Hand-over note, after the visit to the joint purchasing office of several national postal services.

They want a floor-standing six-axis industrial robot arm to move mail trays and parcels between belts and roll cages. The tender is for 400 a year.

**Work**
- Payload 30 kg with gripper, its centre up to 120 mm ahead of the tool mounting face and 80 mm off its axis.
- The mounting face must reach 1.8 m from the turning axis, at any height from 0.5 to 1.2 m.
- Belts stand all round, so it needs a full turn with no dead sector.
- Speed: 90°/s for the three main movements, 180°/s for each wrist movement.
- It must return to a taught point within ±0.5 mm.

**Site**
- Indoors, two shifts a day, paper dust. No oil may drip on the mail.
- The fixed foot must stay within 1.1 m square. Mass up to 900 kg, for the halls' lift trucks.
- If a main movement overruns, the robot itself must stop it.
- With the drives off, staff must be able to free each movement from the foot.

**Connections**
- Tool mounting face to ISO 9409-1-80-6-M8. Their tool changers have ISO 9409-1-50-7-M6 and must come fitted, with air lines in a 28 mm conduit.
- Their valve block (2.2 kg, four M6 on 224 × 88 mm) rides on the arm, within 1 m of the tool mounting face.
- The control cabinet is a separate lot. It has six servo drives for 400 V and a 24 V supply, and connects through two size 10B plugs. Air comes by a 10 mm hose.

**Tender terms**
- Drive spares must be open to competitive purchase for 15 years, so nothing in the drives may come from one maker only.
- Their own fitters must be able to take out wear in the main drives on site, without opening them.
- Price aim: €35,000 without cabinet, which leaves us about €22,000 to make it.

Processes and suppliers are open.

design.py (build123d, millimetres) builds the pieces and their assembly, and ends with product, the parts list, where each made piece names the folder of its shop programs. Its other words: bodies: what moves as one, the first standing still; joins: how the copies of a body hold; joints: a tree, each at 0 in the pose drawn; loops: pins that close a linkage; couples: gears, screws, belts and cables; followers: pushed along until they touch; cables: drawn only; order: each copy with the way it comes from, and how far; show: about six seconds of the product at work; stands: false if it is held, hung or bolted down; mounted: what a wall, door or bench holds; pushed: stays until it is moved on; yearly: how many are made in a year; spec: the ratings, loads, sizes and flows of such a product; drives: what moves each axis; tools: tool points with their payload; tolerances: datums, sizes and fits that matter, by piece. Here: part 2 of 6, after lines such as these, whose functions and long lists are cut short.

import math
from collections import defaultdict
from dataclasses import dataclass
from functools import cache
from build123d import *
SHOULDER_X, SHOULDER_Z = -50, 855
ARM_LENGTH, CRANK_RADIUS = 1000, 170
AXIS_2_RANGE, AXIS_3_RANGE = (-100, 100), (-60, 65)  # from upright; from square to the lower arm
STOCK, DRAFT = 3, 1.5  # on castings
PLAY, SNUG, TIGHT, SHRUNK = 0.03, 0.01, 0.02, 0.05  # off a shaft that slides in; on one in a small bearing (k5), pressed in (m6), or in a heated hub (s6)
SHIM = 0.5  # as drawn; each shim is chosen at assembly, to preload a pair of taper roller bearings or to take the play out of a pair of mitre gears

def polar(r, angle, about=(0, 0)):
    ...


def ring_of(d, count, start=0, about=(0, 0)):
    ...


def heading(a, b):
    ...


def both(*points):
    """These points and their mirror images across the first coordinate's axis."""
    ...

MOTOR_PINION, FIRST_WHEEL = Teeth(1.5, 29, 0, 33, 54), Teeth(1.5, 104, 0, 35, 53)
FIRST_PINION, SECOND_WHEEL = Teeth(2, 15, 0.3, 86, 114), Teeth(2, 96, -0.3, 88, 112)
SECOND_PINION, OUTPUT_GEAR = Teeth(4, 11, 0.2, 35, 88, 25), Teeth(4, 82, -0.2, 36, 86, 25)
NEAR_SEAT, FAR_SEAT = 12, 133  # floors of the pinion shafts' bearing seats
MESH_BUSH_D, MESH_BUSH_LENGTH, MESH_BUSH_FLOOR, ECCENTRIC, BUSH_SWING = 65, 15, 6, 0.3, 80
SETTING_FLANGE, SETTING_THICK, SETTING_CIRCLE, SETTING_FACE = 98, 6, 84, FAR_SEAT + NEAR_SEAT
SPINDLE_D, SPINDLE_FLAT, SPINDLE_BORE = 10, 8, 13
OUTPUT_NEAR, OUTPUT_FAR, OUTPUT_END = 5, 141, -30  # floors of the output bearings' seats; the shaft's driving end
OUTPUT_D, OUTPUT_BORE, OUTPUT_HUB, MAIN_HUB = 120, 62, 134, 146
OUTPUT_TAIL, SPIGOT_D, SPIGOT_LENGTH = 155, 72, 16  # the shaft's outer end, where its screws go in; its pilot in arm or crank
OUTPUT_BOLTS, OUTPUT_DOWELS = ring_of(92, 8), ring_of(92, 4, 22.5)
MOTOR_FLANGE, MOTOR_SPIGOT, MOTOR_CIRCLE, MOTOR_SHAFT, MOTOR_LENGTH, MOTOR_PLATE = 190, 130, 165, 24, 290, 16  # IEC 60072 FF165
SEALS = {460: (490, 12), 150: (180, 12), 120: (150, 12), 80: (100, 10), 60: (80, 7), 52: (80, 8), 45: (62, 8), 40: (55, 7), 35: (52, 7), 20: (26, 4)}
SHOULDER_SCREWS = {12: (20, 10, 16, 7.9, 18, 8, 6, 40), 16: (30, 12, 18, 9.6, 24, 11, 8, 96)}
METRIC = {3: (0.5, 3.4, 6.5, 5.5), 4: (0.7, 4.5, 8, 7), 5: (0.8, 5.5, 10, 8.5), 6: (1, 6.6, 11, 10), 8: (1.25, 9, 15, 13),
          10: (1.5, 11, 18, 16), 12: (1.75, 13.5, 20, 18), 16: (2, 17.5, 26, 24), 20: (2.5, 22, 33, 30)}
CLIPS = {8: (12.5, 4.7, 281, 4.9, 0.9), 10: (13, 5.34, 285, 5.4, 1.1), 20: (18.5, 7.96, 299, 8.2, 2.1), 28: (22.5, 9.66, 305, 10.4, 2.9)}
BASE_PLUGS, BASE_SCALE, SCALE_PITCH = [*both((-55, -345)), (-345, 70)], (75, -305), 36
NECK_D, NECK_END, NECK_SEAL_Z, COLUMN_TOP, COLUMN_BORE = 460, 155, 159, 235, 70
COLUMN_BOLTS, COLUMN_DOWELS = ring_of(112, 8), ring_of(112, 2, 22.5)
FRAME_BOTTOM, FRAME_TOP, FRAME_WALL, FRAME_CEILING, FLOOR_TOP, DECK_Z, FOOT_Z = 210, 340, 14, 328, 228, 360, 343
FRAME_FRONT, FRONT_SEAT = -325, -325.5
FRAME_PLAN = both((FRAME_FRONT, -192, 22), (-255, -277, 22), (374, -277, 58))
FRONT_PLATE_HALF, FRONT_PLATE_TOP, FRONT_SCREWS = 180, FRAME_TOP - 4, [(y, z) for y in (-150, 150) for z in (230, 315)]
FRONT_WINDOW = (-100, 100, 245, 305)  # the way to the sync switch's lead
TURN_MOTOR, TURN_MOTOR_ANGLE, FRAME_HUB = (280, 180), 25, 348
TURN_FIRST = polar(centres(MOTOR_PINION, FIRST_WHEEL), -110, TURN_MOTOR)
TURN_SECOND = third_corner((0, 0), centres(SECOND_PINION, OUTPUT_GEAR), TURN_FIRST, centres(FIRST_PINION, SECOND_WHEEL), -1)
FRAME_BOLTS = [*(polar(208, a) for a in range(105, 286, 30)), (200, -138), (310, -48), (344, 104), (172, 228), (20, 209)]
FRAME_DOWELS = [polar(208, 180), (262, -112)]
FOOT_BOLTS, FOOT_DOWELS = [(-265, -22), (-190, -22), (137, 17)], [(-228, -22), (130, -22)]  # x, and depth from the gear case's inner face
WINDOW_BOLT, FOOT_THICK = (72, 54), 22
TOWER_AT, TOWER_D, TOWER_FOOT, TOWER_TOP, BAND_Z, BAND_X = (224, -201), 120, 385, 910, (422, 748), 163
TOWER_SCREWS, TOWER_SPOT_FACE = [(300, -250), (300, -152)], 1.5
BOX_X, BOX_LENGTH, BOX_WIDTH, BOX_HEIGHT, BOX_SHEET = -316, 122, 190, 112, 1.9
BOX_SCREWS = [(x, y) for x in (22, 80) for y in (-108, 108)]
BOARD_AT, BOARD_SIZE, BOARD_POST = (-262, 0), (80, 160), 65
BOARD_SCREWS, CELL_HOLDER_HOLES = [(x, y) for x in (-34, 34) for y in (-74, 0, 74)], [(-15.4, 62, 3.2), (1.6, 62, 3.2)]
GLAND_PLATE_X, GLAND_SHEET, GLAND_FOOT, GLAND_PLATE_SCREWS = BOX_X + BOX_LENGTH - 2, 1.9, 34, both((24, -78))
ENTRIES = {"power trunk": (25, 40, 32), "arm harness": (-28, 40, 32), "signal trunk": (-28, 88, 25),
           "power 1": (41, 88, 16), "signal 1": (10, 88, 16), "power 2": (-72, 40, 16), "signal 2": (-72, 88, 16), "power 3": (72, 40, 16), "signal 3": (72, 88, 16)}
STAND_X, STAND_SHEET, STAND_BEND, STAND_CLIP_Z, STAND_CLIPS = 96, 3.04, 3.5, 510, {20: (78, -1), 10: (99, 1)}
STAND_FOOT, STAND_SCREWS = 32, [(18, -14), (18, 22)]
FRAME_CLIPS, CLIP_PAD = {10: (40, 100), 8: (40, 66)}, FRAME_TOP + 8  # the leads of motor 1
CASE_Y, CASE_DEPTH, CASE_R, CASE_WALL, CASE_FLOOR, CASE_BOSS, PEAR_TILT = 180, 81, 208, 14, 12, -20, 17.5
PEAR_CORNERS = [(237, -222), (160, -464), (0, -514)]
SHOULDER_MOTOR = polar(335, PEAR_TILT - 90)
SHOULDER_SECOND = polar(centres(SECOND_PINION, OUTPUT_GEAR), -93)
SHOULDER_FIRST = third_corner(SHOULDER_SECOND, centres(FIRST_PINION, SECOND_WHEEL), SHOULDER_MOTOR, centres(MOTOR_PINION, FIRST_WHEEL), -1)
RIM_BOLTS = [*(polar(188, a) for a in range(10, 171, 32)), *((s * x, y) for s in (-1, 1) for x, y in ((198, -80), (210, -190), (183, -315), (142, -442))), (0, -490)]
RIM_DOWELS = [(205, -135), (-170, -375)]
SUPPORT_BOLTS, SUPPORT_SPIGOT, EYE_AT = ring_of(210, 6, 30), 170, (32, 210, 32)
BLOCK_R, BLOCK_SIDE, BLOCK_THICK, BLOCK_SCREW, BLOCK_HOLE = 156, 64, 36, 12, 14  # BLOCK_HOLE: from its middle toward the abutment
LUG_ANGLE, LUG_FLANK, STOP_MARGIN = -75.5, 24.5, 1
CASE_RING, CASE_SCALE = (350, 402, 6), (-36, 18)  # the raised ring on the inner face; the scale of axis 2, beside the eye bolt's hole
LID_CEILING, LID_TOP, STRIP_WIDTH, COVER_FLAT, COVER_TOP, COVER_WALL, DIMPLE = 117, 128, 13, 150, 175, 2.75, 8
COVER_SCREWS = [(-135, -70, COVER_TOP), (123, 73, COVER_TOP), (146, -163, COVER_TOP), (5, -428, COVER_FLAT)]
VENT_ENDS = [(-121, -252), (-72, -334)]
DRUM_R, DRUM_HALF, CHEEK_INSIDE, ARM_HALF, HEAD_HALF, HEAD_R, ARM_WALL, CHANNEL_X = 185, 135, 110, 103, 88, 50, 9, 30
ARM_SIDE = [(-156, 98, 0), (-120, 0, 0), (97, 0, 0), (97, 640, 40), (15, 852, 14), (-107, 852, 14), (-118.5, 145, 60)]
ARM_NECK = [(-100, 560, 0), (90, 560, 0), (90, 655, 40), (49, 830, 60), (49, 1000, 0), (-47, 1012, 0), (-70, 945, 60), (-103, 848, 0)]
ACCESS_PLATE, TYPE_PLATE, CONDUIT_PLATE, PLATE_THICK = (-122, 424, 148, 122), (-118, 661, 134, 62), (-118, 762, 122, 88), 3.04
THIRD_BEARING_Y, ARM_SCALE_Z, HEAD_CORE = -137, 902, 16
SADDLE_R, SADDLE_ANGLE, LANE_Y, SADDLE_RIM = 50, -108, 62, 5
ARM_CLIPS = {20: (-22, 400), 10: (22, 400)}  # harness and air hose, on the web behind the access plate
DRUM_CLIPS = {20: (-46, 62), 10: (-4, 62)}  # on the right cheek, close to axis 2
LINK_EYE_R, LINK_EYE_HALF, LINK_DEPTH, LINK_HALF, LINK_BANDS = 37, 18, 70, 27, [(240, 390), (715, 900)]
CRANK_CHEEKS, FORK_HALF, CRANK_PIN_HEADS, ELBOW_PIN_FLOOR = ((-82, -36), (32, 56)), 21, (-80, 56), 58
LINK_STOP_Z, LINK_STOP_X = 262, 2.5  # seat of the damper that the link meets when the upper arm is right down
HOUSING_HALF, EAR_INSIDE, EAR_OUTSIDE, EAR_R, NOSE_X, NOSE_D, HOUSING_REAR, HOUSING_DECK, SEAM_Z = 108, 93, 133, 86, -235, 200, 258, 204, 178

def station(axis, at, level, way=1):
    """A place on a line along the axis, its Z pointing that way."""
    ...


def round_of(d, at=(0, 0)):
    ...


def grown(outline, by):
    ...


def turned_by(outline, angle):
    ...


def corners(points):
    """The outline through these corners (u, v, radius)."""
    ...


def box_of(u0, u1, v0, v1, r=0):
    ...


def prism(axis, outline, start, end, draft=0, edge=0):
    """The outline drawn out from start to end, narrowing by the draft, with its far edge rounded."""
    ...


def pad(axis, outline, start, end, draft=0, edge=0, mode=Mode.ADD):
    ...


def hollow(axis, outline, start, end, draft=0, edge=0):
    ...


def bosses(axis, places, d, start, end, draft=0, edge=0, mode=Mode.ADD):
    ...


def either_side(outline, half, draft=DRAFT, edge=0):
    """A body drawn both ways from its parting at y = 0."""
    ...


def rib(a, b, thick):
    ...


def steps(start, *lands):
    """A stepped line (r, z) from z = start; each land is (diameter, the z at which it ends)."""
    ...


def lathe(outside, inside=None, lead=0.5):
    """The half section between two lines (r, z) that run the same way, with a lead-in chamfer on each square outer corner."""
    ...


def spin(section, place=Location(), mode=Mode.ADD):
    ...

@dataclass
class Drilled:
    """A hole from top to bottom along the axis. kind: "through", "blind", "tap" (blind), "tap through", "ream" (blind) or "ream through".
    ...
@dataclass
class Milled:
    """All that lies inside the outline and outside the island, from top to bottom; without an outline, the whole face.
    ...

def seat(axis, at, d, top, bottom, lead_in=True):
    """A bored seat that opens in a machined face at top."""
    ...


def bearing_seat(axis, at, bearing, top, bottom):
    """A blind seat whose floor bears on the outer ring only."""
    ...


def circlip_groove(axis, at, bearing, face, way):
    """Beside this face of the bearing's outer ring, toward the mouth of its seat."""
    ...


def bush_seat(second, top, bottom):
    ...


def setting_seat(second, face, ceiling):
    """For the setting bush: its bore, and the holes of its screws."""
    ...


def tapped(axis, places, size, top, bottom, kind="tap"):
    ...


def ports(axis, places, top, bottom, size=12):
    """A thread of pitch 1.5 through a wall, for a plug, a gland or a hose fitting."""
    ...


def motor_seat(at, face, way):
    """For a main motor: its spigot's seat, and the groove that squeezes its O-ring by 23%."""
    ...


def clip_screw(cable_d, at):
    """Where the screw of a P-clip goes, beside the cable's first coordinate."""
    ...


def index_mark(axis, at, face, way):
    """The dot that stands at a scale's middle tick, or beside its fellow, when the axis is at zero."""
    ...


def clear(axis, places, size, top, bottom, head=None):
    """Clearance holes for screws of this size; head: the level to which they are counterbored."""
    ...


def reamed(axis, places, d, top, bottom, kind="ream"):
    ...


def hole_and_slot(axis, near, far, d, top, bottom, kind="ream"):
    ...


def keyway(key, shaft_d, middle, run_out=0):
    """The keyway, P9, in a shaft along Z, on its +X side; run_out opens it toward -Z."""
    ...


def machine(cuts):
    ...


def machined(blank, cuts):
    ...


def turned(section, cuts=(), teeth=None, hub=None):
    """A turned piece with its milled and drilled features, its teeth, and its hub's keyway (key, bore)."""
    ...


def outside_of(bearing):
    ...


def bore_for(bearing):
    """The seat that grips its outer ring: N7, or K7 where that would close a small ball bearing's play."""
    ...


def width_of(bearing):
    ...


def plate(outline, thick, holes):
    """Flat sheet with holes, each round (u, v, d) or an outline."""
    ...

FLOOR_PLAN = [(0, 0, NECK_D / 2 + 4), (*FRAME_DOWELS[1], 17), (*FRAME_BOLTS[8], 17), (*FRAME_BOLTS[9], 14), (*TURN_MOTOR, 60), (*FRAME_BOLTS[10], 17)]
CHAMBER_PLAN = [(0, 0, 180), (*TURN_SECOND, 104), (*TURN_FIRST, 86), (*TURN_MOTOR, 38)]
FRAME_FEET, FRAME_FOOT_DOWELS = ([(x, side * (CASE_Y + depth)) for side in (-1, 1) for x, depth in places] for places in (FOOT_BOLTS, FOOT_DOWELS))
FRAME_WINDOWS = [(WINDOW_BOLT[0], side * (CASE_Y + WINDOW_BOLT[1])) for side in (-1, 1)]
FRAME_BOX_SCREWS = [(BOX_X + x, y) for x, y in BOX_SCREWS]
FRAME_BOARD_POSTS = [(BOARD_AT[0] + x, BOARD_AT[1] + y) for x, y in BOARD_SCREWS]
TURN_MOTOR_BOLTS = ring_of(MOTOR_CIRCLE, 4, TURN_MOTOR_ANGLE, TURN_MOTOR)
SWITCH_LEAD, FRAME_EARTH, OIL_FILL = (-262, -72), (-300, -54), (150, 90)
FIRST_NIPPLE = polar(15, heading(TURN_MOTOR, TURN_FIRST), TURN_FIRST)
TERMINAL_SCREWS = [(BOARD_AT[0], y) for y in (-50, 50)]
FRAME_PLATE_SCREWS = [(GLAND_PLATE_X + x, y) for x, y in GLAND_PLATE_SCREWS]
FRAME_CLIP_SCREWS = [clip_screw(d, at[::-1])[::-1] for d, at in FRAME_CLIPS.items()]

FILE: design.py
@cache
def frame_casting():
    with BuildPart() as frame:
        pad("Z", corners(FRAME_PLAN), FRAME_BOTTOM, FRAME_TOP, 1, 6)
        with BuildPart(mode=Mode.SUBTRACT):  # the inside
            pad("Z", grown(corners(FRAME_PLAN), -FRAME_WALL), FRAME_BOTTOM, FRAME_CEILING, 1, 5)
            hollow("Z", grown(CHAMBER_PLAN, 18), FRAME_CEILING, FLOOR_TOP - STOCK, DRAFT)
            pad("Z", CHAMBER_PLAN, FLOOR_TOP - STOCK - 1, FRAME_CEILING, DRAFT, 4)
            bosses("Z", FRAME_BOLTS + FRAME_DOWELS, 38, FRAME_CEILING, FLOOR_TOP - STOCK, DRAFT, mode=Mode.SUBTRACT)
            bosses("Z", FRAME_FEET + FRAME_WINDOWS, 42, FRAME_CEILING, 298, 4, 4, Mode.SUBTRACT)
            bosses("Z", FRAME_FOOT_DOWELS, 28, FRAME_CEILING, 316, 4, 3, Mode.SUBTRACT)
            for angle in (150, 210):
                hollow("Z", rib(polar(192, angle), polar(372, angle), 16), FRAME_CEILING, 240, DRAFT)
        for side in (-1, 1):  # pads for the gearboxes
            pad("Z", corners([(-300, side * 138, 8), (155, side * 138, 8), (155, side * 266, 8), (-252, side * 266, 8), (-300, side * 208, 8)]), FRAME_TOP, FOOT_Z + STOCK, 5)
        pad("Z", [(*TURN_SECOND, 53), (*TURN_FIRST, 80), (*TURN_MOTOR, MOTOR_FLANGE / 2 - 3)], FRAME_TOP - 8, DECK_Z + STOCK, 2)
        pad("Z", round_of(124), FRAME_TOP, FRAME_HUB, 10, 3)
        pad("Z", box_of(26, 54, 56, 124, 8), FRAME_TOP, CLIP_PAD, 5)
        pad("X", box_of(-FRONT_PLATE_HALF, FRONT_PLATE_HALF, FRAME_BOTTOM + 2, FRONT_PLATE_TOP, 6), FRAME_FRONT + 10, FRONT_SEAT)  # seat of the front plate
        hollow("X", box_of(*FRONT_WINDOW, 12), FRONT_SEAT, FRAME_FRONT + FRAME_WALL + 4)
    return frame.part


FRAME_HOLES = [Drilled("Z", at, DECK_Z + STOCK, FLOOR_TOP, METRIC[12][1], head=(METRIC[12][2], FRAME_TOP - 14)) for at in FRAME_BOLTS]
FRAME_CUTS = [
    Milled("Z", FLOOR_TOP - STOCK - 16, FLOOR_TOP, grown(FLOOR_PLAN, 3)),
    *bearing_seat("Z", TURN_FIRST, "30204", FRAME_CEILING, DECK_Z - NEAR_SEAT),
    *hole_and_slot("Z", *FRAME_DOWELS[::-1], 10, FLOOR_TOP, FLOOR_TOP + 14),
    Milled("Z", DECK_Z + STOCK, DECK_Z), *(Milled("Z", FOOT_Z + STOCK, FOOT_Z, box_of(-320, 170, side * 125, side * 285, 12)) for side in (-1, 1)),
    *motor_seat(TURN_MOTOR, DECK_Z, -1), Milled("Z", DECK_Z - 4, FRAME_CEILING - 1, round_of(52, TURN_MOTOR)),
    seat("Z", (0, 0), SEALS[80][0], FRAME_HUB, FRAME_HUB - SEALS[80][1]), Milled("Z", FRAME_HUB - SEALS[80][1], FRAME_CEILING - 1, round_of(86)),
    *setting_seat(TURN_SECOND, DECK_Z, FRAME_CEILING), *tapped("Z", [FIRST_NIPPLE], 6, DECK_Z, DECK_Z - NEAR_SEAT + 1, "tap through"),
    *FRAME_HOLES, *tapped("Z", TURN_MOTOR_BOLTS, 10, DECK_Z, DECK_Z - 22),
    *tapped("Z", FRAME_FEET, 16, FOOT_Z, FOOT_Z - 27), *tapped("Z", FRAME_WINDOWS, 12, FOOT_Z, FOOT_Z - 22), *reamed("Z", FRAME_FOOT_DOWELS, 12, FOOT_Z, FOOT_Z - 14),
    *tapped("Z", FRAME_BOX_SCREWS, 5, FRAME_TOP, FRAME_CEILING, "tap through"), *tapped("Z", FRAME_BOARD_POSTS + TERMINAL_SCREWS, 4, FRAME_TOP, FRAME_CEILING, "tap through"),
    *tapped("Z", [(STAND_X + x, y) for x, y in STAND_SCREWS], 8, FRAME_TOP, FRAME_CEILING, "tap through"),
    *tapped("Z", FRAME_PLATE_SCREWS, 5, FRAME_TOP, FRAME_TOP - 10), *tapped("Z", FRAME_CLIP_SCREWS, 5, CLIP_PAD, CLIP_PAD - 11), *tapped("Z", [FRAME_EARTH], 6, FRAME_TOP, FRAME_CEILING, "tap through"),
    *tapped("Z", TOWER_SCREWS, 8, FRAME_TOP, FRAME_CEILING, "tap through"), *ports("Z", [OIL_FILL, SWITCH_LEAD], FRAME_TOP, FRAME_CEILING),
    index_mark("Y", (BASE_SCALE[0], FRAME_BOTTOM + 6), FRAME_PLAN[1][1], -1), *tapped("X", FRONT_SCREWS, 5, FRONT_SEAT, FRONT_SEAT + 8),
]


def make_frame():
    return machined(frame_casting(), FRAME_CUTS)


FRONT_PLATE = box_of(-FRONT_PLATE_HALF, FRONT_PLATE_HALF, FRAME_BOTTOM + 2, FRONT_PLATE_TOP, 6), PLATE_THICK, [(*at, METRIC[5][1]) for at in FRONT_SCREWS]


def make_front_plate():
    return plate(*FRONT_PLATE)


# ---------------------------------------------------------------- gears of axes 1, 2 and 3
def gear_disc(teeth, hub_d, near, far):
    """The outside of a cast gear from its hub at near, round its web and rim, to its hub at far; the rim is left to be turned."""
    rim, tip, middle = teeth.tip_d / 2 - 22, teeth.tip_d / 2, (teeth.z0 + teeth.z1) / 2
    return [(hub_d / 2, near), (hub_d / 2 + 2, middle - 16), (hub_d / 2 + 10, middle - 9), (rim - 6, middle - 7), (rim, teeth.z0), (tip, teeth.z0),
            (tip, teeth.z1), (rim, teeth.z1), (rim - 6, middle + 7), (hub_d / 2 + 10, middle + 9), (hub_d / 2 + 2, middle + 16), (hub_d / 2, far)]


OUTPUT_SEAT = OUTPUT_D + 2 * TIGHT  # n6
OUTPUT_SHOULDERS = OUTPUT_NEAR + width_of("32924"), OUTPUT_FAR - width_of("32924") - SHIM
SPIGOT_END = OUTPUT_END - SPIGOT_LENGTH
OUTPUT_SECTION = lathe([*steps(SPIGOT_END, (SPIGOT_D - PLAY, OUTPUT_END), (OUTPUT_SEAT, OUTPUT_SHOULDERS[0])), *gear_disc(OUTPUT_GEAR, OUTPUT_HUB, *OUTPUT_SHOULDERS), *steps(OUTPUT_SHOULDERS[1], (OUTPUT_SEAT, OUTPUT_TAIL))],
                       steps(SPIGOT_END, (OUTPUT_BORE, OUTPUT_TAIL)), 1)
OUTPUT_HOLES = clear("Z", OUTPUT_BOLTS, 12, OUTPUT_TAIL, 58, head=OUTPUT_TAIL - 13)  # drilled from both ends
OUTPUT_CUTS = [*OUTPUT_HOLES, *clear("Z", OUTPUT_BOLTS, 12, OUTPUT_END, 60), *reamed("Z", OUTPUT_DOWELS, 12, OUTPUT_END, OUTPUT_END + 14)]


def make_output_gear():
    return turned(OUTPUT_SECTION, OUTPUT_CUTS, OUTPUT_GEAR)


COLUMN_FACE = DECK_Z - COLUMN_TOP
MAIN_GEAR_SECTION = lathe([*steps(10, (80, 36)), *gear_disc(OUTPUT_GEAR, MAIN_HUB, 36, COLUMN_FACE), *steps(COLUMN_FACE, (COLUMN_BORE - PLAY, COLUMN_FACE + 6))], steps(10, (56, COLUMN_FACE + 6)), 1)
MAIN_GEAR_HOLES = clear("Z", COLUMN_BOLTS, 12, 36, COLUMN_FACE, head=51)
MAIN_GEAR_CUTS = [*MAIN_GEAR_HOLES, *reamed("Z", [(x, -y) for x, y in COLUMN_DOWELS], 12, COLUMN_FACE, COLUMN_FACE - 16)]


def make_main_gear():
    return turned(MAIN_GEAR_SECTION, MAIN_GEAR_CUTS, OUTPUT_GEAR)


def blank_of(teeth):
    """The land that the hob cuts."""
    return teeth.tip_d, teeth.z1


SECOND_SHAFT = lathe(steps(NEAR_SEAT + 1, (30 + TIGHT, NEAR_SEAT + width_of("32006")), (35 + SHRUNK, SECOND_PINION.z0), blank_of(SECOND_PINION), (35 + SHRUNK, FAR_SEAT - width_of("32006") - SHIM), (30 + TIGHT, FAR_SEAT - 1)),
                     steps(NEAR_SEAT + 1, (SPINDLE_BORE, FAR_SEAT - 1)))
SECOND_KEY = "10x8x25", 35, 102


def make_second_shaft():
    return turned(SECOND_SHAFT, [keyway(*SECOND_KEY)], SECOND_PINION)


# In both bushes the bearing's back lies on z = 0 and Z points into the gear room. The spindle's slot is off centre, so that they key together one way only.
BUSH_ROOM = (0, -1), (48, 0), (53, MESH_BUSH_LENGTH)
SPINDLE_SLOT = rib(*((ECCENTRIC + (SPINDLE_FLAT - SPINDLE_D) / 2, y) for y in (-4, 4)), SPINDLE_FLAT + PLAY)
BUSH_CUTS = [seat("Z", (ECCENTRIC, 0), bore_for("32006"), MESH_BUSH_LENGTH, 0), Milled("Z", -1, -MESH_BUSH_FLOOR - 0.5, SPINDLE_SLOT, fit=True)]
MESH_BUSH = lathe(steps(-MESH_BUSH_FLOOR, (MESH_BUSH_D - PLAY, MESH_BUSH_LENGTH)), steps(-MESH_BUSH_FLOOR, *BUSH_ROOM))
CAP_CORD, CAP_GROOVE, CAP_RING_DEPTH = 2, 2.65, 3.6  # O-rings on spigots
SETTING_TOP, SETTING_RING = -NEAR_SEAT - SETTING_THICK, CAP_RING_DEPTH - NEAR_SEAT
SETTING_BUSH = lathe(steps(SETTING_TOP, (SETTING_FLANGE, -NEAR_SEAT), (MESH_BUSH_D - PLAY, SETTING_RING - CAP_GROOVE / 2), (MESH_BUSH_D - 1.55 * CAP_CORD, SETTING_RING + CAP_GROOVE / 2),
                           (MESH_BUSH_D - PLAY, MESH_BUSH_LENGTH)), steps(SETTING_TOP, *BUSH_ROOM))
SETTING_SCREWS = clear("Z", ring_of(SETTING_CIRCLE, 3), 6, SETTING_TOP, -NEAR_SEAT)
GREASE_WAY = Drilled("Z", (-19, 0), SETTING_TOP, -1, 6, "tap through")


def curved_slot(r, start, sweep, width):
    return [(*polar(r, start), width / 2), (0, 0, r + width / 2 - 0.1), (*polar(r, start + sweep), width / 2), (0, 0, width / 2 - r + 0.1)]


SETTING_BUSH_CUTS = [
    *BUSH_CUTS, GREASE_WAY, *(Drilled("Z", at, SETTING_TOP, SETTING_TOP + 6, 6, "blind") for at in ring_of(50, 2, 90)),  # the pair is for a pin spanner
    *(Milled("Z", SETTING_TOP, 0.5 - NEAR_SEAT, curved_slot(SETTING_CIRCLE / 2, heading((0, 0), hole.at) - BUSH_SWING, BUSH_SWING, 7.2)) for hole in SETTING_SCREWS),
]
SPINDLE_ENDS = NEAR_SEAT - MESH_BUSH_FLOOR + 0.5, FAR_SEAT + MESH_BUSH_FLOOR - 0.5
SPINDLE_CUTS = [Milled("X", SPINDLE_D / 2, SPINDLE_FLAT - SPINDLE_D / 2, box_of(-14, 14, *ends, 6)) for ends in ((NEAR_SEAT - 20, NEAR_SEAT - 0.6), (FAR_SEAT + 0.6, FAR_SEAT + 20))]


def make_mesh_bush():
    return turned(MESH_BUSH, BUSH_CUTS)


def make_setting_bush():
    return turned(SETTING_BUSH, SETTING_BUSH_CUTS)


def make_setting_spindle():
    return machined(prism("Z", round_of(SPINDLE_D), *SPINDLE_ENDS), SPINDLE_CUTS)


SECOND_WHEEL_SECTION = lathe(steps(SECOND_WHEEL.z0, blank_of(SECOND_WHEEL), (56, SECOND_WHEEL.z1 + 3)), steps(SECOND_WHEEL.z0, (35, SECOND_WHEEL.z1 + 3)))
SECOND_WHEEL_CUTS = [Drilled("Z", at, SECOND_WHEEL.z0, SECOND_WHEEL.z1, 25) for at in ring_of(114, 6, 30)]


def make_second_wheel():
    return turned(SECOND_WHEEL_SECTION, SECOND_WHEEL_CUTS, SECOND_WHEEL, SECOND_KEY[:2])


FIRST_SHAFT = lathe(steps(NEAR_SEAT + 1, (20 + TIGHT, NEAR_SEAT + width_of("30204")), (24 + SHRUNK, 54), (26, FIRST_PINION.z0), blank_of(FIRST_PINION), (26, FAR_SEAT - width_of("30204") - SHIM), (20 + TIGHT, FAR_SEAT - 1)))
FIRST_KEY = "8x7x20", 24, 42


def make_first_shaft():
    return turned(FIRST_SHAFT, [keyway(*FIRST_KEY)], FIRST_PINION)


FIRST_WHEEL_SECTION = lathe(steps(30, (42, FIRST_WHEEL.z0), blank_of(FIRST_WHEEL), (42, 54)), steps(30, (24, 54)))
FIRST_WHEEL_CUTS = [Drilled("Z", at, FIRST_WHEEL.z0, FIRST_WHEEL.z1, 25) for at in ring_of(94, 6, 30)]


def make_first_wheel():
    return turned(FIRST_WHEEL_SECTION, FIRST_WHEEL_CUTS, FIRST_WHEEL, FIRST_KEY[:2])


MOTOR_PINION_SECTION = lathe(steps(6, (38, MOTOR_PINION.z0), blank_of(MOTOR_PINION)), steps(6, (MOTOR_SHAFT, MOTOR_PINION.z1)))
MOTOR_KEY = "8x7x40", MOTOR_SHAFT, 30


def make_motor_pinion():
    return turned(MOTOR_PINION_SECTION, (), MOTOR_PINION, MOTOR_KEY[:2])


# ---------------------------------------------------------------- cable tower and connection box
TOWER_BORE, TOWER_SOCKET = TOWER_D - 8, TOWER_FOOT - 14


def make_tower():
    return turned(lathe(steps(0, (TOWER_D, TOWER_TOP - TOWER_SOCKET)), steps(0, (TOWER_BORE, TOWER_TOP - TOWER_SOCKET)), 0))


TOWER_CAP = lathe(steps(-52, (TOWER_D + 12, 6)), steps(-52, (TOWER_D + 0.4, 0), (0, 6)), 1.5)


def make_tower_cap():
    return turned(TOWER_CAP)


@cache
def tower_foot_casting():
    with BuildPart() as foot:
        pad("Z", [(*TOWER_AT, 68), (336, -257, 12), (336, -145, 12)], FRAME_TOP - STOCK, TOWER_FOOT, 2, 2)
        pad("Z", box_of(292, 330, -238, -164, 12), TOWER_FOOT - 6, 508, 2, 6)
        hollow("Z", box_of(298, 324, -232, -170, 8), FRAME_TOP - STOCK, 502, 2)
        hollow("Z", round_of(TOWER_BORE - 2, TOWER_AT), FRAME_TOP - STOCK, TOWER_FOOT, 2)
        hollow("Z", round_of(TOWER_D + 0.6, TOWER_AT), TOWER_SOCKET, TOWER_FOOT)
        hollow("Z", box_of(TOWER_AT[0] - 18, TOWER_AT[0] + 18, -180, -120, 4), FRAME_TOP - STOCK, FRAME_TOP + 22, 3, 2)  # way in for the cable
    return foot.part


TOWER_FOOT_HOLES = clear("Z", TOWER_SCREWS, 8, TOWER_FOOT, FRAME_TOP, head=TOWER_FOOT - TOWER_SPOT_FACE)
TOWER_FOOT_CUTS = [Milled("Z", FRAME_TOP - STOCK, FRAME_TOP), *TOWER_FOOT_HOLES]


def make_tower_foot():
    return machined(tower_foot_casting(), TOWER_FOOT_CUTS)


BAND_SHEET, BAND_WIDTH, BAND_WRAP, BAND_HOLE = 1.52, 20, 300, TOWER_AT[0] - BAND_X


def make_tower_band():
    r = TOWER_D / 2
    with BuildPart() as band:
        with BuildSketch(Plane.YZ):
            with Locations((-r - BAND_SHEET / 2, 0)):
                Rectangle(BAND_SHEET, BAND_WIDTH)
        revolve(axis=Axis.Z, revolution_arc=BAND_WRAP)
        pad("Z", box_of(-BAND_HOLE - 10, 0, -r - BAND_SHEET, -r), -BAND_WIDTH / 2, BAND_WIDTH / 2)
        hollow("Y", round_of(METRIC[6][1], (-BAND_HOLE, 0)), -r, -r - BAND_SHEET)
    return band.part


BOX_BEND, BOX_FLANGE, BOX_GAP, BOX_SEAL = 2, 24, 0.2, 1.5
BOX_EARTH, GLAND_EARTH = (60, 30), (52, 14)


def make_connection_box():
    """Its corner seams are closed with sealant; its joint with the frame has a non-setting one, so that it comes off for a new cell."""
    t, r, half = BOX_SHEET, BOX_BEND, BOX_WIDTH / 2
    with BuildPart() as box:
        side = [(half + BOX_FLANGE, 0, 0), (half + BOX_FLANGE, t, 0), (half, t, r), (half, BOX_HEIGHT, r + t)]
        under = [(half - t, BOX_HEIGHT - t, r), (half - t, 0, r + t)]
        mirrored = lambda line: [(-y, z, radius) for y, z, radius in line[::-1]]
        pad("X", corners([*side, *mirrored(side), *mirrored(under), *under]), 0, BOX_LENGTH)
        hollow("X", box_of(-half, half, BOX_HEIGHT - r - t, BOX_HEIGHT), 0, r + t)
        flap = [(10, BOX_HEIGHT, 0), (0, BOX_HEIGHT, r + t), (0, BOX_GAP, 0), (t, BOX_GAP, 0), (t, BOX_HEIGHT - t, r), (10, BOX_HEIGHT - t, 0)]
        pad("Y", corners(flap), r + t - half, half - r - t)
        pad("X", box_of(t + BOX_GAP - half, half - t - BOX_GAP, BOX_GAP, BOX_HEIGHT - r - t), 0, t)
        bosses("Z", BOX_SCREWS, METRIC[5][1], 0, t, mode=Mode.SUBTRACT)
        bosses("Y", [BOX_EARTH], METRIC[6][1], half - t, half, mode=Mode.SUBTRACT)
    return box.part


GLAND_PLATE_HALF, GLAND_PLATE_TOP = BOX_WIDTH / 2 - BOX_SHEET - BOX_SEAL, BOX_HEIGHT - BOX_SHEET - BOX_SEAL
GLAND_HOLES = [*((y, z, size + 0.5) for y, z, size in ENTRIES.values()), (*GLAND_EARTH, METRIC[6][1])]

def make_gland_plate():
    t, r = GLAND_SHEET, BOX_BEND
    with BuildPart() as bracket:
        pad("Y", corners([(-t, GLAND_PLATE_TOP, 0), (-t, 0, r + t), (GLAND_FOOT, 0, 0), (GLAND_FOOT, t, 0), (0, t, r), (0, GLAND_PLATE_TOP, 0)]), -GLAND_PLATE_HALF, GLAND_PLATE_HALF)
        add([prism("X", round_of(d, (y, z)), -t, 0) for y, z, d in GLAND_HOLES], mode=Mode.SUBTRACT)
        bosses("Z", GLAND_PLATE_SCREWS, METRIC[5][1], 0, t, mode=Mode.SUBTRACT)
    return bracket.part


STAND_TOP, STAND_SIDES = STAND_CLIP_Z - FRAME_TOP + 14, (STAND_SCREWS[0][1] - 14, STAND_SCREWS[1][1] + 14)
STAND_HOLES = [(y + side * CLIPS[d][0], STAND_CLIP_Z - FRAME_TOP, METRIC[5][1]) for d, (y, side) in STAND_CLIPS.items()]


def stand_outline(bottom):
    """The upright reaches over the leads of motor 1."""
    return corners([(STAND_SIDES[0], bottom, 0), (STAND_SIDES[1], bottom, 0), (STAND_SIDES[1], 80, 20), (126, STAND_TOP - 30, 8), (126, STAND_TOP, 8), (30, STAND_TOP, 20), (STAND_SIDES[0], 100, 30)])


def make_cable_stand():
    t, r = STAND_SHEET, STAND_BEND
    with BuildPart() as stand:
        pad("X", stand_outline(r + t), -t, 0)
        pad("Y", corners([(-t, 20, 0), (-t, 0, r + t), (STAND_FOOT, 0, 0), (STAND_FOOT, t, 0), (0, t, r), (0, 20, 0)]), *STAND_SIDES)
        bosses("X", STAND_HOLES, METRIC[5][1], -t, 0, mode=Mode.SUBTRACT)
        bosses("Z", STAND_SCREWS, METRIC[8][1], 0, t, mode=Mode.SUBTRACT)
    return stand.part


def make_brake_board():
    return plate(box_of(-BOARD_SIZE[0] / 2, BOARD_SIZE[0] / 2, -BOARD_SIZE[1] / 2, BOARD_SIZE[1] / 2), 1.6, [*((*at, 4.3) for at in BOARD_SCREWS), *CELL_HOLDER_HOLES])


# ================================================================ shoulder gearboxes
PEAR = [(0, 0, CASE_R), *corners([(-CASE_R, 0, 0), *((-x, y, 45) for x, y in PEAR_CORNERS[:2]), *((x, y, 45) for x, y in PEAR_CORNERS[::-1]), (CASE_R, 0, 0)])[1:-1]]
SHOULDER_MOTOR_ANGLE = heading(SHOULDER_MOTOR, SHOULDER_FIRST) + 45
SHOULDER_MOTOR_BOLTS = ring_of(MOTOR_CIRCLE, 4, SHOULDER_MOTOR_ANGLE, SHOULDER_MOTOR)
CASE_SOLE, INNER_FEET, CASE_SEAL_Z, LID_BOSS = FOOT_Z - SHOULDER_Z, [(-290, -165), (108, 152)], CASE_BOSS + 3, OUTPUT_TAIL - 1
CASE_PLUGS, LID_PLUGS = [(-95, -440), (-120, -250)], [(0, 150), (-130, -330), (135, -300)]


def on_case(side, places):
    """Places on the pear, as they lie in the left (side -1) or right (side 1) case."""
    return turned_by(places, side * PEAR_TILT)


def along_foot(side, x, z):
    """A place given in the frame's x and z, as it lies in that case."""
    return -side * (x - SHOULDER_X), z - SHOULDER_Z


def at_stop(end, points):
    """Points about the block at this end of axis 2, given outward from the axis and toward its abutment, as they lie in the right case."""
    return turned_by([(u, -math.copysign(1, end) * v, *more) for u, v, *more in points], 180 - LUG_ANGLE - end - math.copysign(STOP_MARGIN + LUG_FLANK, end))


BLOCK_SCREWS, ABUTMENT_TOP = [at_stop(end, [(BLOCK_R, BLOCK_HOLE)])[0] for end in AXIS_2_RANGE], -CASE_RING[2] - BLOCK_THICK - 1


@cache
def gear_case_casting(side):
    top = CASE_DEPTH + STOCK
    foot = lambda *points: corners([(*along_foot(side, x, z), r) for x, z, r in points])
    with BuildPart() as case:
        pad("Z", on_case(side, PEAR), top, 0, DRAFT, 6)
        pad("Z", foot((-262, FOOT_Z - 5.5, 4), (116, FOOT_Z - 5.5, 4), (116, 600, 4), (-262, 600, 4)), top, 0, DRAFT)
        pad("Z", foot((-298, FOOT_Z - 4, 4), (-200, FOOT_Z - 4, 4), (-200, 460, 4), (-298, 460, 4)), 30, 0, DRAFT)
        pad("Z", foot((100, FOOT_Z - 4, 4), (155, FOOT_Z - 4, 4), (155, FOOT_Z + FOOT_THICK + 4, 4), (100, FOOT_Z + FOOT_THICK + 4, 4)), 38, 0, DRAFT)
        for x0, x1 in INNER_FEET:
            pad("Z", foot((x0, FOOT_Z - 3, 4), (x1, FOOT_Z - 3, 4), (x1, FOOT_Z + FOOT_THICK + STOCK, 4), (x0, FOOT_Z + FOOT_THICK + STOCK, 4)), 0, -42, DRAFT)
        pad("Z", box_of(-70, 62, 170, EYE_AT[1] + STOCK, 8), top, 6, DRAFT)
        if side < 0:  # ears for the tower's bands
            for z in BAND_Z:
                pad("Z", rib(along_foot(side, 110, z), along_foot(side, BAND_X - 3, z), 30), top, 62, 3)
        pad("Z", round_of(CASE_RING[1]), 4, -CASE_RING[2], 3)
        hollow("Z", round_of(CASE_RING[0]), -CASE_RING[2], 0, 10)
        pad("Z", round_of(242), 0, CASE_BOSS - STOCK, 3)
        for end in AXIS_2_RANGE if side > 0 else ():  # each stop block's bed and abutment
            half = BLOCK_SIDE / 2
            pad("Z", corners(at_stop(end, [(112, -half, 4), (182, -half, 4), (182, half + 8, 4), (108, half + 8, 4)])), 0, -CASE_RING[2], 3)
            pad("Z", corners(at_stop(end, [(108, half, 4), (193, half, 4), (165, 100, 12), (92, 70, 4)])), -CASE_RING[2] + 7, ABUTMENT_TOP, 1)
        pad("Z", on_case(side, round_of(MOTOR_FLANGE + 5, SHOULDER_MOTOR)), 8, -STOCK, 2)
        with BuildPart(mode=Mode.SUBTRACT):  # the inside
            pad("Z", grown(on_case(side, PEAR), -CASE_WALL), top, CASE_FLOOR, DRAFT, 6)
            bosses("Z", on_case(side, RIM_BOLTS + RIM_DOWELS), 34, 0, top, DRAFT, mode=Mode.SUBTRACT)
            hollow("Z", round_of(200), 0, 30, 10, 4)
            hollow("Z", box_of(0, 64, 180, 220, 8), 0, top, DRAFT)
            for at, d in zip(on_case(side, [SHOULDER_SECOND, SHOULDER_FIRST]), (92, 80)):
                hollow("Z", round_of(d, at), 0, 27, 8, 3)
            bosses("Z", [*on_case(side, SHOULDER_MOTOR_BOLTS), *(BLOCK_SCREWS if side > 0 else [])], 38, 0, 33, 8, 3, Mode.SUBTRACT)
            for angle in (0, 60, 120, 180):
                hollow("Z", rib(polar(90, angle + 30), polar(195, angle + 30), 14), 0, 26, 5)
        hollow("Z", round_of(SEALS[OUTPUT_D][0] - 6), 31, CASE_BOSS - STOCK, DRAFT)
        hollow("Z", foot((12, FOOT_Z + FOOT_THICK + STOCK, 6), (94, FOOT_Z + FOOT_THICK + STOCK, 6), (94, 492, 6)), top, 26, DRAFT)
    return case.part


def case_rim_holes(side):
    return [hole for at in on_case(side, RIM_BOLTS) for hole in clear("Z", [at], 10, -CASE_RING[2] * (math.hypot(*at) < CASE_RING[1] / 2), CASE_DEPTH, head=11)]


def case_foot_holes(side):
    return [Drilled("Y", (along_foot(side, x, 0)[0], depth), CASE_SOLE, CASE_SOLE + FOOT_THICK, METRIC[size][1])
            for (x, depth), size in [*((at, 16) for at in FOOT_BOLTS), (WINDOW_BOLT, 12)]]


def gear_case_cuts(side):
    motor, first, second = on_case(side, [SHOULDER_MOTOR, SHOULDER_FIRST, SHOULDER_SECOND])
    strip = lambda x0, x1, z0, z1: box_of(along_foot(side, x0, 0)[0], along_foot(side, x1, 0)[0], z0 - SHOULDER_Z, z1 - SHOULDER_Z, 8)
    window = corners([(*along_foot(side, x, z), 8) for x, z in ((4, FOOT_Z + FOOT_THICK), (97, FOOT_Z + FOOT_THICK), (97, 502))])
    seal_d, seal_width = SEALS[OUTPUT_D]
    return [
        Milled("Z", CASE_DEPTH + STOCK, CASE_DEPTH), Milled("Z", CASE_DEPTH, 20, strip(-330, 180, FOOT_Z - 26, FOOT_Z)), Milled("Z", CASE_DEPTH, 30, window),
        seat("Z", (0, 0), bore_for("32924"), 30, OUTPUT_NEAR), bush_seat(second, 27, NEAR_SEAT - MESH_BUSH_FLOOR), *bearing_seat("Z", first, "30204", 27, NEAR_SEAT),
        *reamed("Z", on_case(side, RIM_DOWELS), 10, CASE_DEPTH, CASE_DEPTH - 12),
        *(tapped("Z", [along_foot(side, BAND_X, z) for z in BAND_Z], 6, CASE_DEPTH, CASE_DEPTH - 12) if side < 0 else []),
        Milled("Z", CASE_BOSS - STOCK if side < 0 else ABUTMENT_TOP, CASE_BOSS, round_of(246)), seat("Z", (0, 0), SUPPORT_SPIGOT, CASE_BOSS, CASE_SEAL_Z), seat("Z", (0, 0), seal_d, CASE_SEAL_Z, CASE_SEAL_Z + seal_width),
        Milled("Z", -STOCK, 0, round_of(MOTOR_FLANGE + 12, motor)), *motor_seat(motor, 0, 1), Milled("Z", 4, 28, round_of(52, motor)),
        Milled("Z", -42, 20, strip(-330, 180, FOOT_Z - 26, FOOT_Z)), *(Milled("Z", -42, 0, strip(x0 - 20, x1 + 20, FOOT_Z + FOOT_THICK, FOOT_Z + FOOT_THICK + 24)) for x0, x1 in INNER_FEET),
        Milled("Z", 0, 39, strip(117, 175, FOOT_Z + FOOT_THICK, FOOT_Z + FOOT_THICK + 24)), Milled("Z", 0, 56, box_of(-85, 80, EYE_AT[1], EYE_AT[1] + 24, 10)),
        *case_rim_holes(side), *tapped("Z", on_case(side, SHOULDER_MOTOR_BOLTS), 10, 0, 22), *ports("Z", on_case(side, CASE_PLUGS), 0, CASE_FLOOR),
        *(tapped("Y", [(CASE_SCALE[0] + s * SCALE_PITCH / 2, CASE_SCALE[1]) for s in (-1, 1)], 4, EYE_AT[1], EYE_AT[1] - 6) if side < 0 else []),
        *(tapped("Z", SUPPORT_BOLTS, 8, CASE_BOSS, CASE_BOSS + 18) if side < 0 else tapped("Z", BLOCK_SCREWS, 10, -CASE_RING[2], 19 - CASE_RING[2])),
        *case_foot_holes(side), *reamed("Y", [(along_foot(side, x, 0)[0], depth) for x, depth in FOOT_DOWELS], 12, CASE_SOLE, CASE_SOLE + FOOT_THICK, "ream through"), *tapped("Y", [EYE_AT[::2]], 12, EYE_AT[1], EYE_AT[1] - 24),
    ]


def make_left_gear_case():
    return machined(gear_case_casting(-1), gear_case_cuts(-1))


def make_right_gear_case():
    return machined(gear_case_casting(1), gear_case_cuts(1))


STOP_BLOCK_CUTS = [Drilled("Z", (0, BLOCK_HOLE), BLOCK_THICK, 0, BLOCK_SCREW + 0.5, head=(20, SHOULDER_SCREWS[BLOCK_SCREW][0]))]


def make_stop_block():
    return machined(prism("Z", box_of(-BLOCK_SIDE / 2, BLOCK_SIDE / 2, -BLOCK_SIDE / 2, BLOCK_SIDE / 2), 0, BLOCK_THICK), STOP_BLOCK_CUTS)


def post_top(level):
    return level - DIMPLE - COVER_WALL


@cache
def gear_lid_casting():
    joint = CASE_DEPTH - STOCK
    with BuildPart() as lid:
        pad("Z", grown(PEAR, -7), joint, LID_TOP, 2, 6)
        with BuildPart(mode=Mode.SUBTRACT):
            pad("Z", grown(PEAR, -CASE_WALL - 7), joint, LID_CEILING, 3, 5)
            bosses("Z", RIM_BOLTS + RIM_DOWELS, 34, LID_CEILING + 1, joint, 3, mode=Mode.SUBTRACT)
        pad("Z", round_of(204), LID_TOP, LID_BOSS + STOCK, 8, 6)
        pad("Z", round_of(SETTING_FLANGE + 10, SHOULDER_SECOND), LID_TOP, SETTING_FACE + STOCK, 5)
        pad("Z", round_of(84, SHOULDER_FIRST), LID_TOP, SETTING_FACE, 10, 4)
        for angle in range(0, 360, 60):
            pad("Z", rib(polar(90, angle), polar(178, angle), 14), LID_TOP, LID_TOP + 14, 6)
        pad("Z", rib(SHOULDER_SECOND, SHOULDER_FIRST, 14), LID_TOP, LID_TOP + 14, 6)
        for x, y, level in COVER_SCREWS:
            pad("Z", round_of(26, (x, y)), LID_TOP, post_top(level) + STOCK, 3)
        hollow("Z", round_of(outside_of("32924") - 5), LID_CEILING, OUTPUT_FAR - STOCK, 2)
        hollow("Z", round_of(SEALS[OUTPUT_D][0] - 6), LID_CEILING, LID_BOSS + STOCK, 1)
    return lid.part


GEAR_LID_CUTS = [
    Milled("Z", CASE_DEPTH - STOCK, CASE_DEPTH), seat("Z", (0, 0), bore_for("32924"), LID_CEILING, OUTPUT_FAR),
    *bearing_seat("Z", SHOULDER_FIRST, "30204", LID_CEILING, FAR_SEAT),
    *tapped("Z", RIM_BOLTS, 10, CASE_DEPTH, CASE_DEPTH + 23), *hole_and_slot("Z", *RIM_DOWELS, 10, CASE_DEPTH, CASE_DEPTH + 14), *ports("Z", LID_PLUGS, LID_TOP, LID_CEILING),
    Milled("Z", LID_BOSS + STOCK, LID_BOSS, round_of(210)), seat("Z", (0, 0), SEALS[OUTPUT_D][0], LID_BOSS, OUTPUT_FAR - 1),
    Milled("Z", SETTING_FACE + STOCK, SETTING_FACE, round_of(SETTING_FLANGE + 14, SHOULDER_SECOND)), *setting_seat(SHOULDER_SECOND, SETTING_FACE, LID_CEILING),
    *(Milled("Z", post_top(level) + STOCK, post_top(level), round_of(34, (x, y))) for x, y, level in COVER_SCREWS),
    *(Drilled("Z", (x, y), post_top(level), post_top(level) - 14, 6, "tap") for x, y, level in COVER_SCREWS),
]


def make_gear_lid():
    return machined(gear_lid_casting(), GEAR_LID_CUTS)


COVER_RIM, TEARDROP = CASE_DEPTH + STRIP_WIDTH, [(0, 0, 204), (SHOULDER_MOTOR[0] - 8, SHOULDER_MOTOR[1] - 2, 104)]


def cover_body(inset, rim=COVER_RIM):
    """The gearbox cover's outside, or its inside at inset = the wall."""
    with BuildPart() as body:
        pad("Z", grown(PEAR, (COVER_RIM - rim) * math.tan(math.radians(4)) - inset), rim, COVER_FLAT - inset, 4, 18 - inset)
        pad("Z", grown(TEARDROP, -1.03 * inset - 1), 128, COVER_TOP - inset, 14, 30 - inset)
        for x, y, level in COVER_SCREWS:
            spin([(0, -DIMPLE - inset), (9 + 0.4 * inset, -DIMPLE - inset), (37 + 1.4 * inset, 20), (0, 20)] if level == COVER_TOP else
                 [(0, -DIMPLE - inset), (9 + 0.4 * inset, -DIMPLE - inset), (17.5 + 1.4 * inset, 0.5), (0, 0.5)], Location((x, y, level)), Mode.SUBTRACT)
    return body.part


COVER_HOLES = [Drilled("Z", (x, y), level - DIMPLE, post_top(level), METRIC[6][1]) for x, y, level in COVER_SCREWS]


def make_gearbox_cover():
    outside, inside = cover_body(0), cover_body(COVER_WALL, COVER_RIM - 1)
    with BuildPart() as cover:
        add(outside)
        add(inside, mode=Mode.SUBTRACT)
        machine(COVER_HOLES)
    return cover.part


VENT_STRIP = rib(*VENT_ENDS, 24), 3, [(*polar(16 * k, heading(*VENT_ENDS), VENT_ENDS[0]), 6) for k in range(1, 6)]


def make_vent_strip():
    return plate(*VENT_STRIP)


# The third bearing's support is centred by its spigot, and both gear cases by their dowels in the frame.
THIRD_BEARING_Z = -THIRD_BEARING_Y - CASE_Y
SUPPORT_SECTION = lathe(steps(THIRD_BEARING_Z - width_of("61830"), (150 - PLAY, THIRD_BEARING_Z), (162, CASE_BOSS - 11), (236, CASE_BOSS), (SUPPORT_SPIGOT - PLAY, CASE_SEAL_Z - 0.5)),
                        steps(THIRD_BEARING_Z - width_of("61830"), (130, CASE_SEAL_Z - 0.5)), 1)
SUPPORT_HOLES = clear("Z", SUPPORT_BOLTS, 8, CASE_BOSS - 11, CASE_BOSS)


def make_bearing_support():
    return turned(SUPPORT_SECTION, SUPPORT_HOLES)


# ================================================================ lower arm, crank and link
SHAFT_FACE, SADDLE_AT = CASE_Y + OUTPUT_END, polar(DRUM_R - SADDLE_R - 1, SADDLE_ANGLE)


def plate_screws(spec):
    _, z, width, height = spec
    return [(s * (width / 2 - 9), z + t * (height / 2 - 9)) for s in (-1, 1) for t in ((-1, 1) if height > 70 else (0,))]


def arm_room():
    """The box, the drum, the channel for the link and the channel for the conduit."""
    with BuildPart() as room:
        pad("Y", round_of(2 * (DRUM_R - 11)), -CHEEK_INSIDE, CHEEK_INSIDE)
        pad("Y", corners([(0, 0, 0), (20, -200, 0), (220, -200, 0), (220, 230, 0), (CHANNEL_X - ARM_WALL, 230, 0)]), -CHEEK_INSIDE + 18, CHEEK_INSIDE - 18)
        pad("Y", box_of(20, 220, -80, 110, 10), -CHEEK_INSIDE, CHEEK_INSIDE)  # the crank's way in
        pad("Y", corners([(0, 0, 0), (*polar(220, SADDLE_ANGLE), 0), (220, -200, 0), (220, 0, 0)]), LANE_Y, CHEEK_INSIDE)
        hollow("Y", round_of(2 * SADDLE_R, SADDLE_AT), LANE_Y, CHEEK_INSIDE)
        pad("Y", round_of(2 * (SADDLE_R - 12), SADDLE_AT), LANE_Y, CHEEK_INSIDE, 2)
        pad("Y", corners([(-109, 60, 0), (CHANNEL_X - ARM_WALL, 60, 0), (CHANNEL_X - ARM_WALL, 790, 12), (-98, 790, 12)]), ARM_WALL - ARM_HALF, ARM_HALF - ARM_WALL)
        pad("Y", corners([(-92, 740, 0), (CHANNEL_X - ARM_WALL, 740, 0), (CHANNEL_X - ARM_WALL, 950, 12), (-40, 950, 12), (-130, 965, 0), (-130, 808, 0), (-92, 808, 0)]), ARM_WALL - HEAD_HALF, HEAD_HALF - ARM_WALL)
        pad("Z", box_of(CHANNEL_X, 140, ARM_WALL - ARM_HALF + 2, ARM_HALF - ARM_WALL - 2, 8), 200, 630)
        pad("Z", box_of(CHANNEL_X, 140, ARM_WALL - HEAD_HALF, HEAD_HALF - ARM_WALL, 8), 600, 930)
        pad("Z", box_of(CHANNEL_X, 140, -34, 34, 6), 900, 1070)
        pad("Y", box_of(-36, CHANNEL_X - ARM_WALL - 1, 900, ARM_LENGTH + 36, 24), -HEAD_CORE, HEAD_CORE)
        for spec in (ACCESS_PLATE, CONDUIT_PLATE):
            pad("X", box_of(20 - spec[2] / 2, spec[2] / 2 - 20, spec[1] - spec[3] / 2 + 20, spec[1] + spec[3] / 2 - 20, 10), -140, -80)
        pad("Y", round_of(outside_of("61830") - 12), -160, -100)
        pad("Y", round_of(OUTPUT_BORE), 100, 175)
        hollow("X", round_of(62, (0, LINK_STOP_Z)), CHANNEL_X, LINK_STOP_X - 22)
        pad("X", round_of(44, (0, LINK_STOP_Z)), CHANNEL_X + 1, LINK_STOP_X)
    return room.part


@cache
def lower_arm_casting():
    room = arm_room()
    with BuildPart() as arm:
        either_side(round_of(2 * DRUM_R + 4), DRUM_HALF, 1, 10)
        either_side(corners(ARM_SIDE), ARM_HALF, 1, 8)
        either_side(corners(ARM_NECK), HEAD_HALF, 1)
        either_side(round_of(2 * HEAD_R + 2, (0, ARM_LENGTH)), HEAD_HALF + STOCK, 1)
        for face, z, width, height in (ACCESS_PLATE, TYPE_PLATE, CONDUIT_PLATE):
            pad("X", box_of(-width / 2 - 2, width / 2 + 2, z - height / 2 - 2, z + height / 2 + 2, 8), -100, face)
        pad("Y", round_of(154), DRUM_HALF, SHAFT_FACE + STOCK, 8)
        pad("Y", round_of(226), -DRUM_HALF, THIRD_BEARING_Y - STOCK, 8)
        flank = turned_by([(u, -BLOCK_SIDE / 2, 5) for u in (BLOCK_R - BLOCK_SIDE / 2, DRUM_R - 5)], LUG_FLANK)
        pad("Y", corners(turned_by(both(*flank), LUG_ANGLE)), DRUM_HALF - 14, CASE_Y - CASE_RING[2] - 2, 1)  # the lug that meets the stop blocks
        add(room, mode=Mode.SUBTRACT)
        spin(lathe(steps(LANE_Y, (2 * SADDLE_R + 24, LANE_Y + SADDLE_RIM)), steps(LANE_Y, (2 * SADDLE_R - 16, LANE_Y + SADDLE_RIM)), 1), station("Y", SADDLE_AT, 0))
        for side in (-1, 1):
            hollow("Y", round_of(36, (0, ARM_LENGTH)), side * (HEAD_HALF + STOCK), side * (ELBOW_PIN_FLOOR - 6), 3)
    return arm.part


ARM_BOLT_HOLES = tapped("Y", OUTPUT_BOLTS, 12, SHAFT_FACE, CHEEK_INSIDE, "tap through")
ARM_SCALE_SCREWS, ARM_SIDE_HOLES = [(s * SCALE_PITCH / 2, ARM_SCALE_Z) for s in (-1, 1)], [(0, 475), (68, 475), (68, 325)]
LOWER_ARM_CUTS = [
    Milled("Y", SHAFT_FACE + STOCK, SHAFT_FACE, round_of(180)), seat("Y", (0, 0), SPIGOT_D, SHAFT_FACE, SHAFT_FACE - SPIGOT_LENGTH - 1), *ARM_BOLT_HOLES, *reamed("Y", OUTPUT_DOWELS, 12, SHAFT_FACE, SHAFT_FACE - 16),
    *(hole for s in (-1, 1) for hole in tapped("Y", ARM_SIDE_HOLES, 8, s * ARM_HALF, s * (ARM_HALF - ARM_WALL - 2), "tap through")),
    *tapped("X", [(0, LINK_STOP_Z)], 12, LINK_STOP_X, LINK_STOP_X - 22, "tap through"),
    Milled("Y", THIRD_BEARING_Y - STOCK, THIRD_BEARING_Y, round_of(250)), seat("Y", (0, 0), bore_for("61830"), THIRD_BEARING_Y, THIRD_BEARING_Y + width_of("61830")),
    *tapped("Y", ARM_SCALE_SCREWS, 4, -HEAD_HALF, ARM_WALL - HEAD_HALF, "tap through"),
    *(cut for s in (-1, 1) for cut in (Milled("Y", s * (HEAD_HALF + STOCK), s * HEAD_HALF, round_of(130, (0, ARM_LENGTH))),
                                       seat("Y", (0, ARM_LENGTH), 40, s * HEAD_HALF, s * ELBOW_PIN_FLOOR),
                                       Drilled("Y", (0, ARM_LENGTH), s * (ELBOW_PIN_FLOOR - 6), s * HEAD_CORE, 16, "tap through"))),
    *(hole for spec in (ACCESS_PLATE, TYPE_PLATE, CONDUIT_PLATE) for hole in tapped("X", plate_screws(spec), 5, spec[0], spec[0] + 9)),
    *(Drilled("X", clip_screw(d, at), CHANNEL_X, CHANNEL_X - ARM_WALL, 5, "tap through") for d, at in ARM_CLIPS.items()),
    *tapped("Y", [clip_screw(d, at) for d, at in DRUM_CLIPS.items()], 5, CHEEK_INSIDE, CHEEK_INSIDE + 11),
    index_mark("Z", (CASE_SCALE[0], 13 - DRUM_HALF), 181, 1),
]


def make_lower_arm():
    return machined(lower_arm_casting(), LOWER_ARM_CUTS)


def arm_plate(spec, more=()):
    _, z, width, height = spec
    return box_of(-width / 2, width / 2, -height / 2, height / 2, 6), PLATE_THICK, [*((y, level - z, METRIC[5][1]) for y, level in plate_screws(spec)), *more]


ACCESS_SHEET, TYPE_SHEET, CONDUIT_SHEET = arm_plate(ACCESS_PLATE, [(-24, 28, 6), (8, -24, 6)]), arm_plate(TYPE_PLATE), arm_plate(CONDUIT_PLATE)


def make_access_plate():
    return plate(*ACCESS_SHEET)


def make_type_plate():
    return plate(*TYPE_SHEET)


def make_conduit_plate():
    return plate(*CONDUIT_SHEET)


def scale_sheet(pitch):
    return box_of(-pitch / 2 - 9, pitch / 2 + 9, -16, 12, 2), 1.52, [(-pitch / 2, 0, 4.5), (pitch / 2, 0, 4.5)]


SCALE_TICKS, TICK_WIDTH, TICK_DEPTH = [(4 * k, -16, -6 if k == 0 else -10) for k in range(-3, 4)], 0.2, 0.3


def make_zero_scale():
    """The scale by which an axis is set to its zero."""
    sheet = plate(*scale_sheet(SCALE_PITCH))
    with BuildPart() as scale_plate:
        add(sheet)
        for x, y0, y1 in SCALE_TICKS:
            hollow("Z", box_of(x - TICK_WIDTH / 2, x + TICK_WIDTH / 2, y0 + 1, y1), 1.52, 1.52 - TICK_DEPTH)
    return scale_plate.part


@cache
def crank_casting():
    (back, inner), (far, outer) = CRANK_CHEEKS
    bridge, eye = [(64, -20, 28), (104, -28, 16)], (CRANK_RADIUS, 0)
    with BuildPart() as crank:
        pad("Y", [(0, 0, 68), (*eye, 38)], back, inner, 2, 3)
        pad("Y", round_of(124), back, -SHAFT_FACE - STOCK, 1)
        pad("Y", bridge, inner - 4, far + 1)
        pad("Y", [*grown(bridge, 1), (*eye, 34)], far, outer + STOCK, 2, 3)
        for level, side in ((inner, -1), (far, 1)):
            pad("Y", round_of(48, eye), level, side * FORK_HALF, 5)
        hollow("Y", round_of(OUTPUT_BORE), inner, -SHAFT_FACE - STOCK)
    return crank.part


CRANK_CUTS = [
    Milled("Y", CRANK_CHEEKS[1][1] + STOCK, CRANK_CHEEKS[1][1]), seat("Y", (CRANK_RADIUS, 0), 30, CRANK_PIN_HEADS[1], CRANK_CHEEKS[0][0] - 1),
    Milled("Y", -SHAFT_FACE - STOCK, -SHAFT_FACE), seat("Y", (0, 0), SPIGOT_D, -SHAFT_FACE, SPIGOT_LENGTH + 1 - SHAFT_FACE), Milled("Y", CRANK_CHEEKS[0][0], CRANK_PIN_HEADS[0], round_of(46, (CRANK_RADIUS, 0))),
    *tapped("Y", OUTPUT_BOLTS, 12, -SHAFT_FACE, 32 - SHAFT_FACE), *reamed("Y", OUTPUT_DOWELS, 12, -SHAFT_FACE, 16 - SHAFT_FACE),
]


def make_crank():
    return machined(crank_casting(), CRANK_CUTS)


@cache
def link_casting():
    with BuildPart() as link:
        either_side(box_of(-LINK_DEPTH / 2, LINK_DEPTH / 2, 48, ARM_LENGTH - 48, 10), LINK_HALF, 2, 5)
        for band in LINK_BANDS:
            either_side(box_of(-LINK_DEPTH / 2 - 1.5, LINK_DEPTH / 2 + 1.5, *band, 8), LINK_HALF + 2, 2, 5)
        for z, way in ((0, 1), (ARM_LENGTH, -1)):
            either_side([(0, z, LINK_EYE_R), (0, z + way * 70, 31)], LINK_EYE_HALF + STOCK, 2)
    return link.part


LINK_BEARING_HALF = width_of("BS2-2205") / 2
LINK_EYES = (0, 1), (ARM_LENGTH, -1)  # each eye, and the side from which its bearing goes in
LINK_CUTS = [
    *(Milled("Y", s * (LINK_EYE_HALF + STOCK), s * LINK_EYE_HALF, round_of(80, (0, z))) for z in (0, ARM_LENGTH) for s in (-1, 1)),
    *(cut for z, s in LINK_EYES for cut in (seat("Y", (0, z), bore_for("BS2-2205"), s * LINK_EYE_HALF, -s * LINK_BEARING_HALF),
                                            Milled("Y", -s * LINK_BEARING_HALF, -s * (LINK_EYE_HALF + 1), round_of(46, (0, z))),
                                            circlip_groove("Y", (0, z), "BS2-2205", s * LINK_BEARING_HALF, s))),
]


def make_link():
    return machined(link_casting(), LINK_CUTS)


# The pins' Z is the arm's Y.
PIN_HEAD_Y = HOUSING_HALF - 16


def fork_pin(head):
    """With its sleeve and screw it clamps the inner ring of a link bearing between the two cheeks of a fork."""
    return lathe(steps(head - 5, (40, head), (30 - PLAY, -LINK_BEARING_HALF), (25, 40)))


def fork_sleeve(head):
    return lathe(steps(LINK_BEARING_HALF, (30 - PLAY, head), (40, head + 5)), steps(LINK_BEARING_HALF, (25 + PLAY, 42), (11, head - 5), (18, head + 5)))
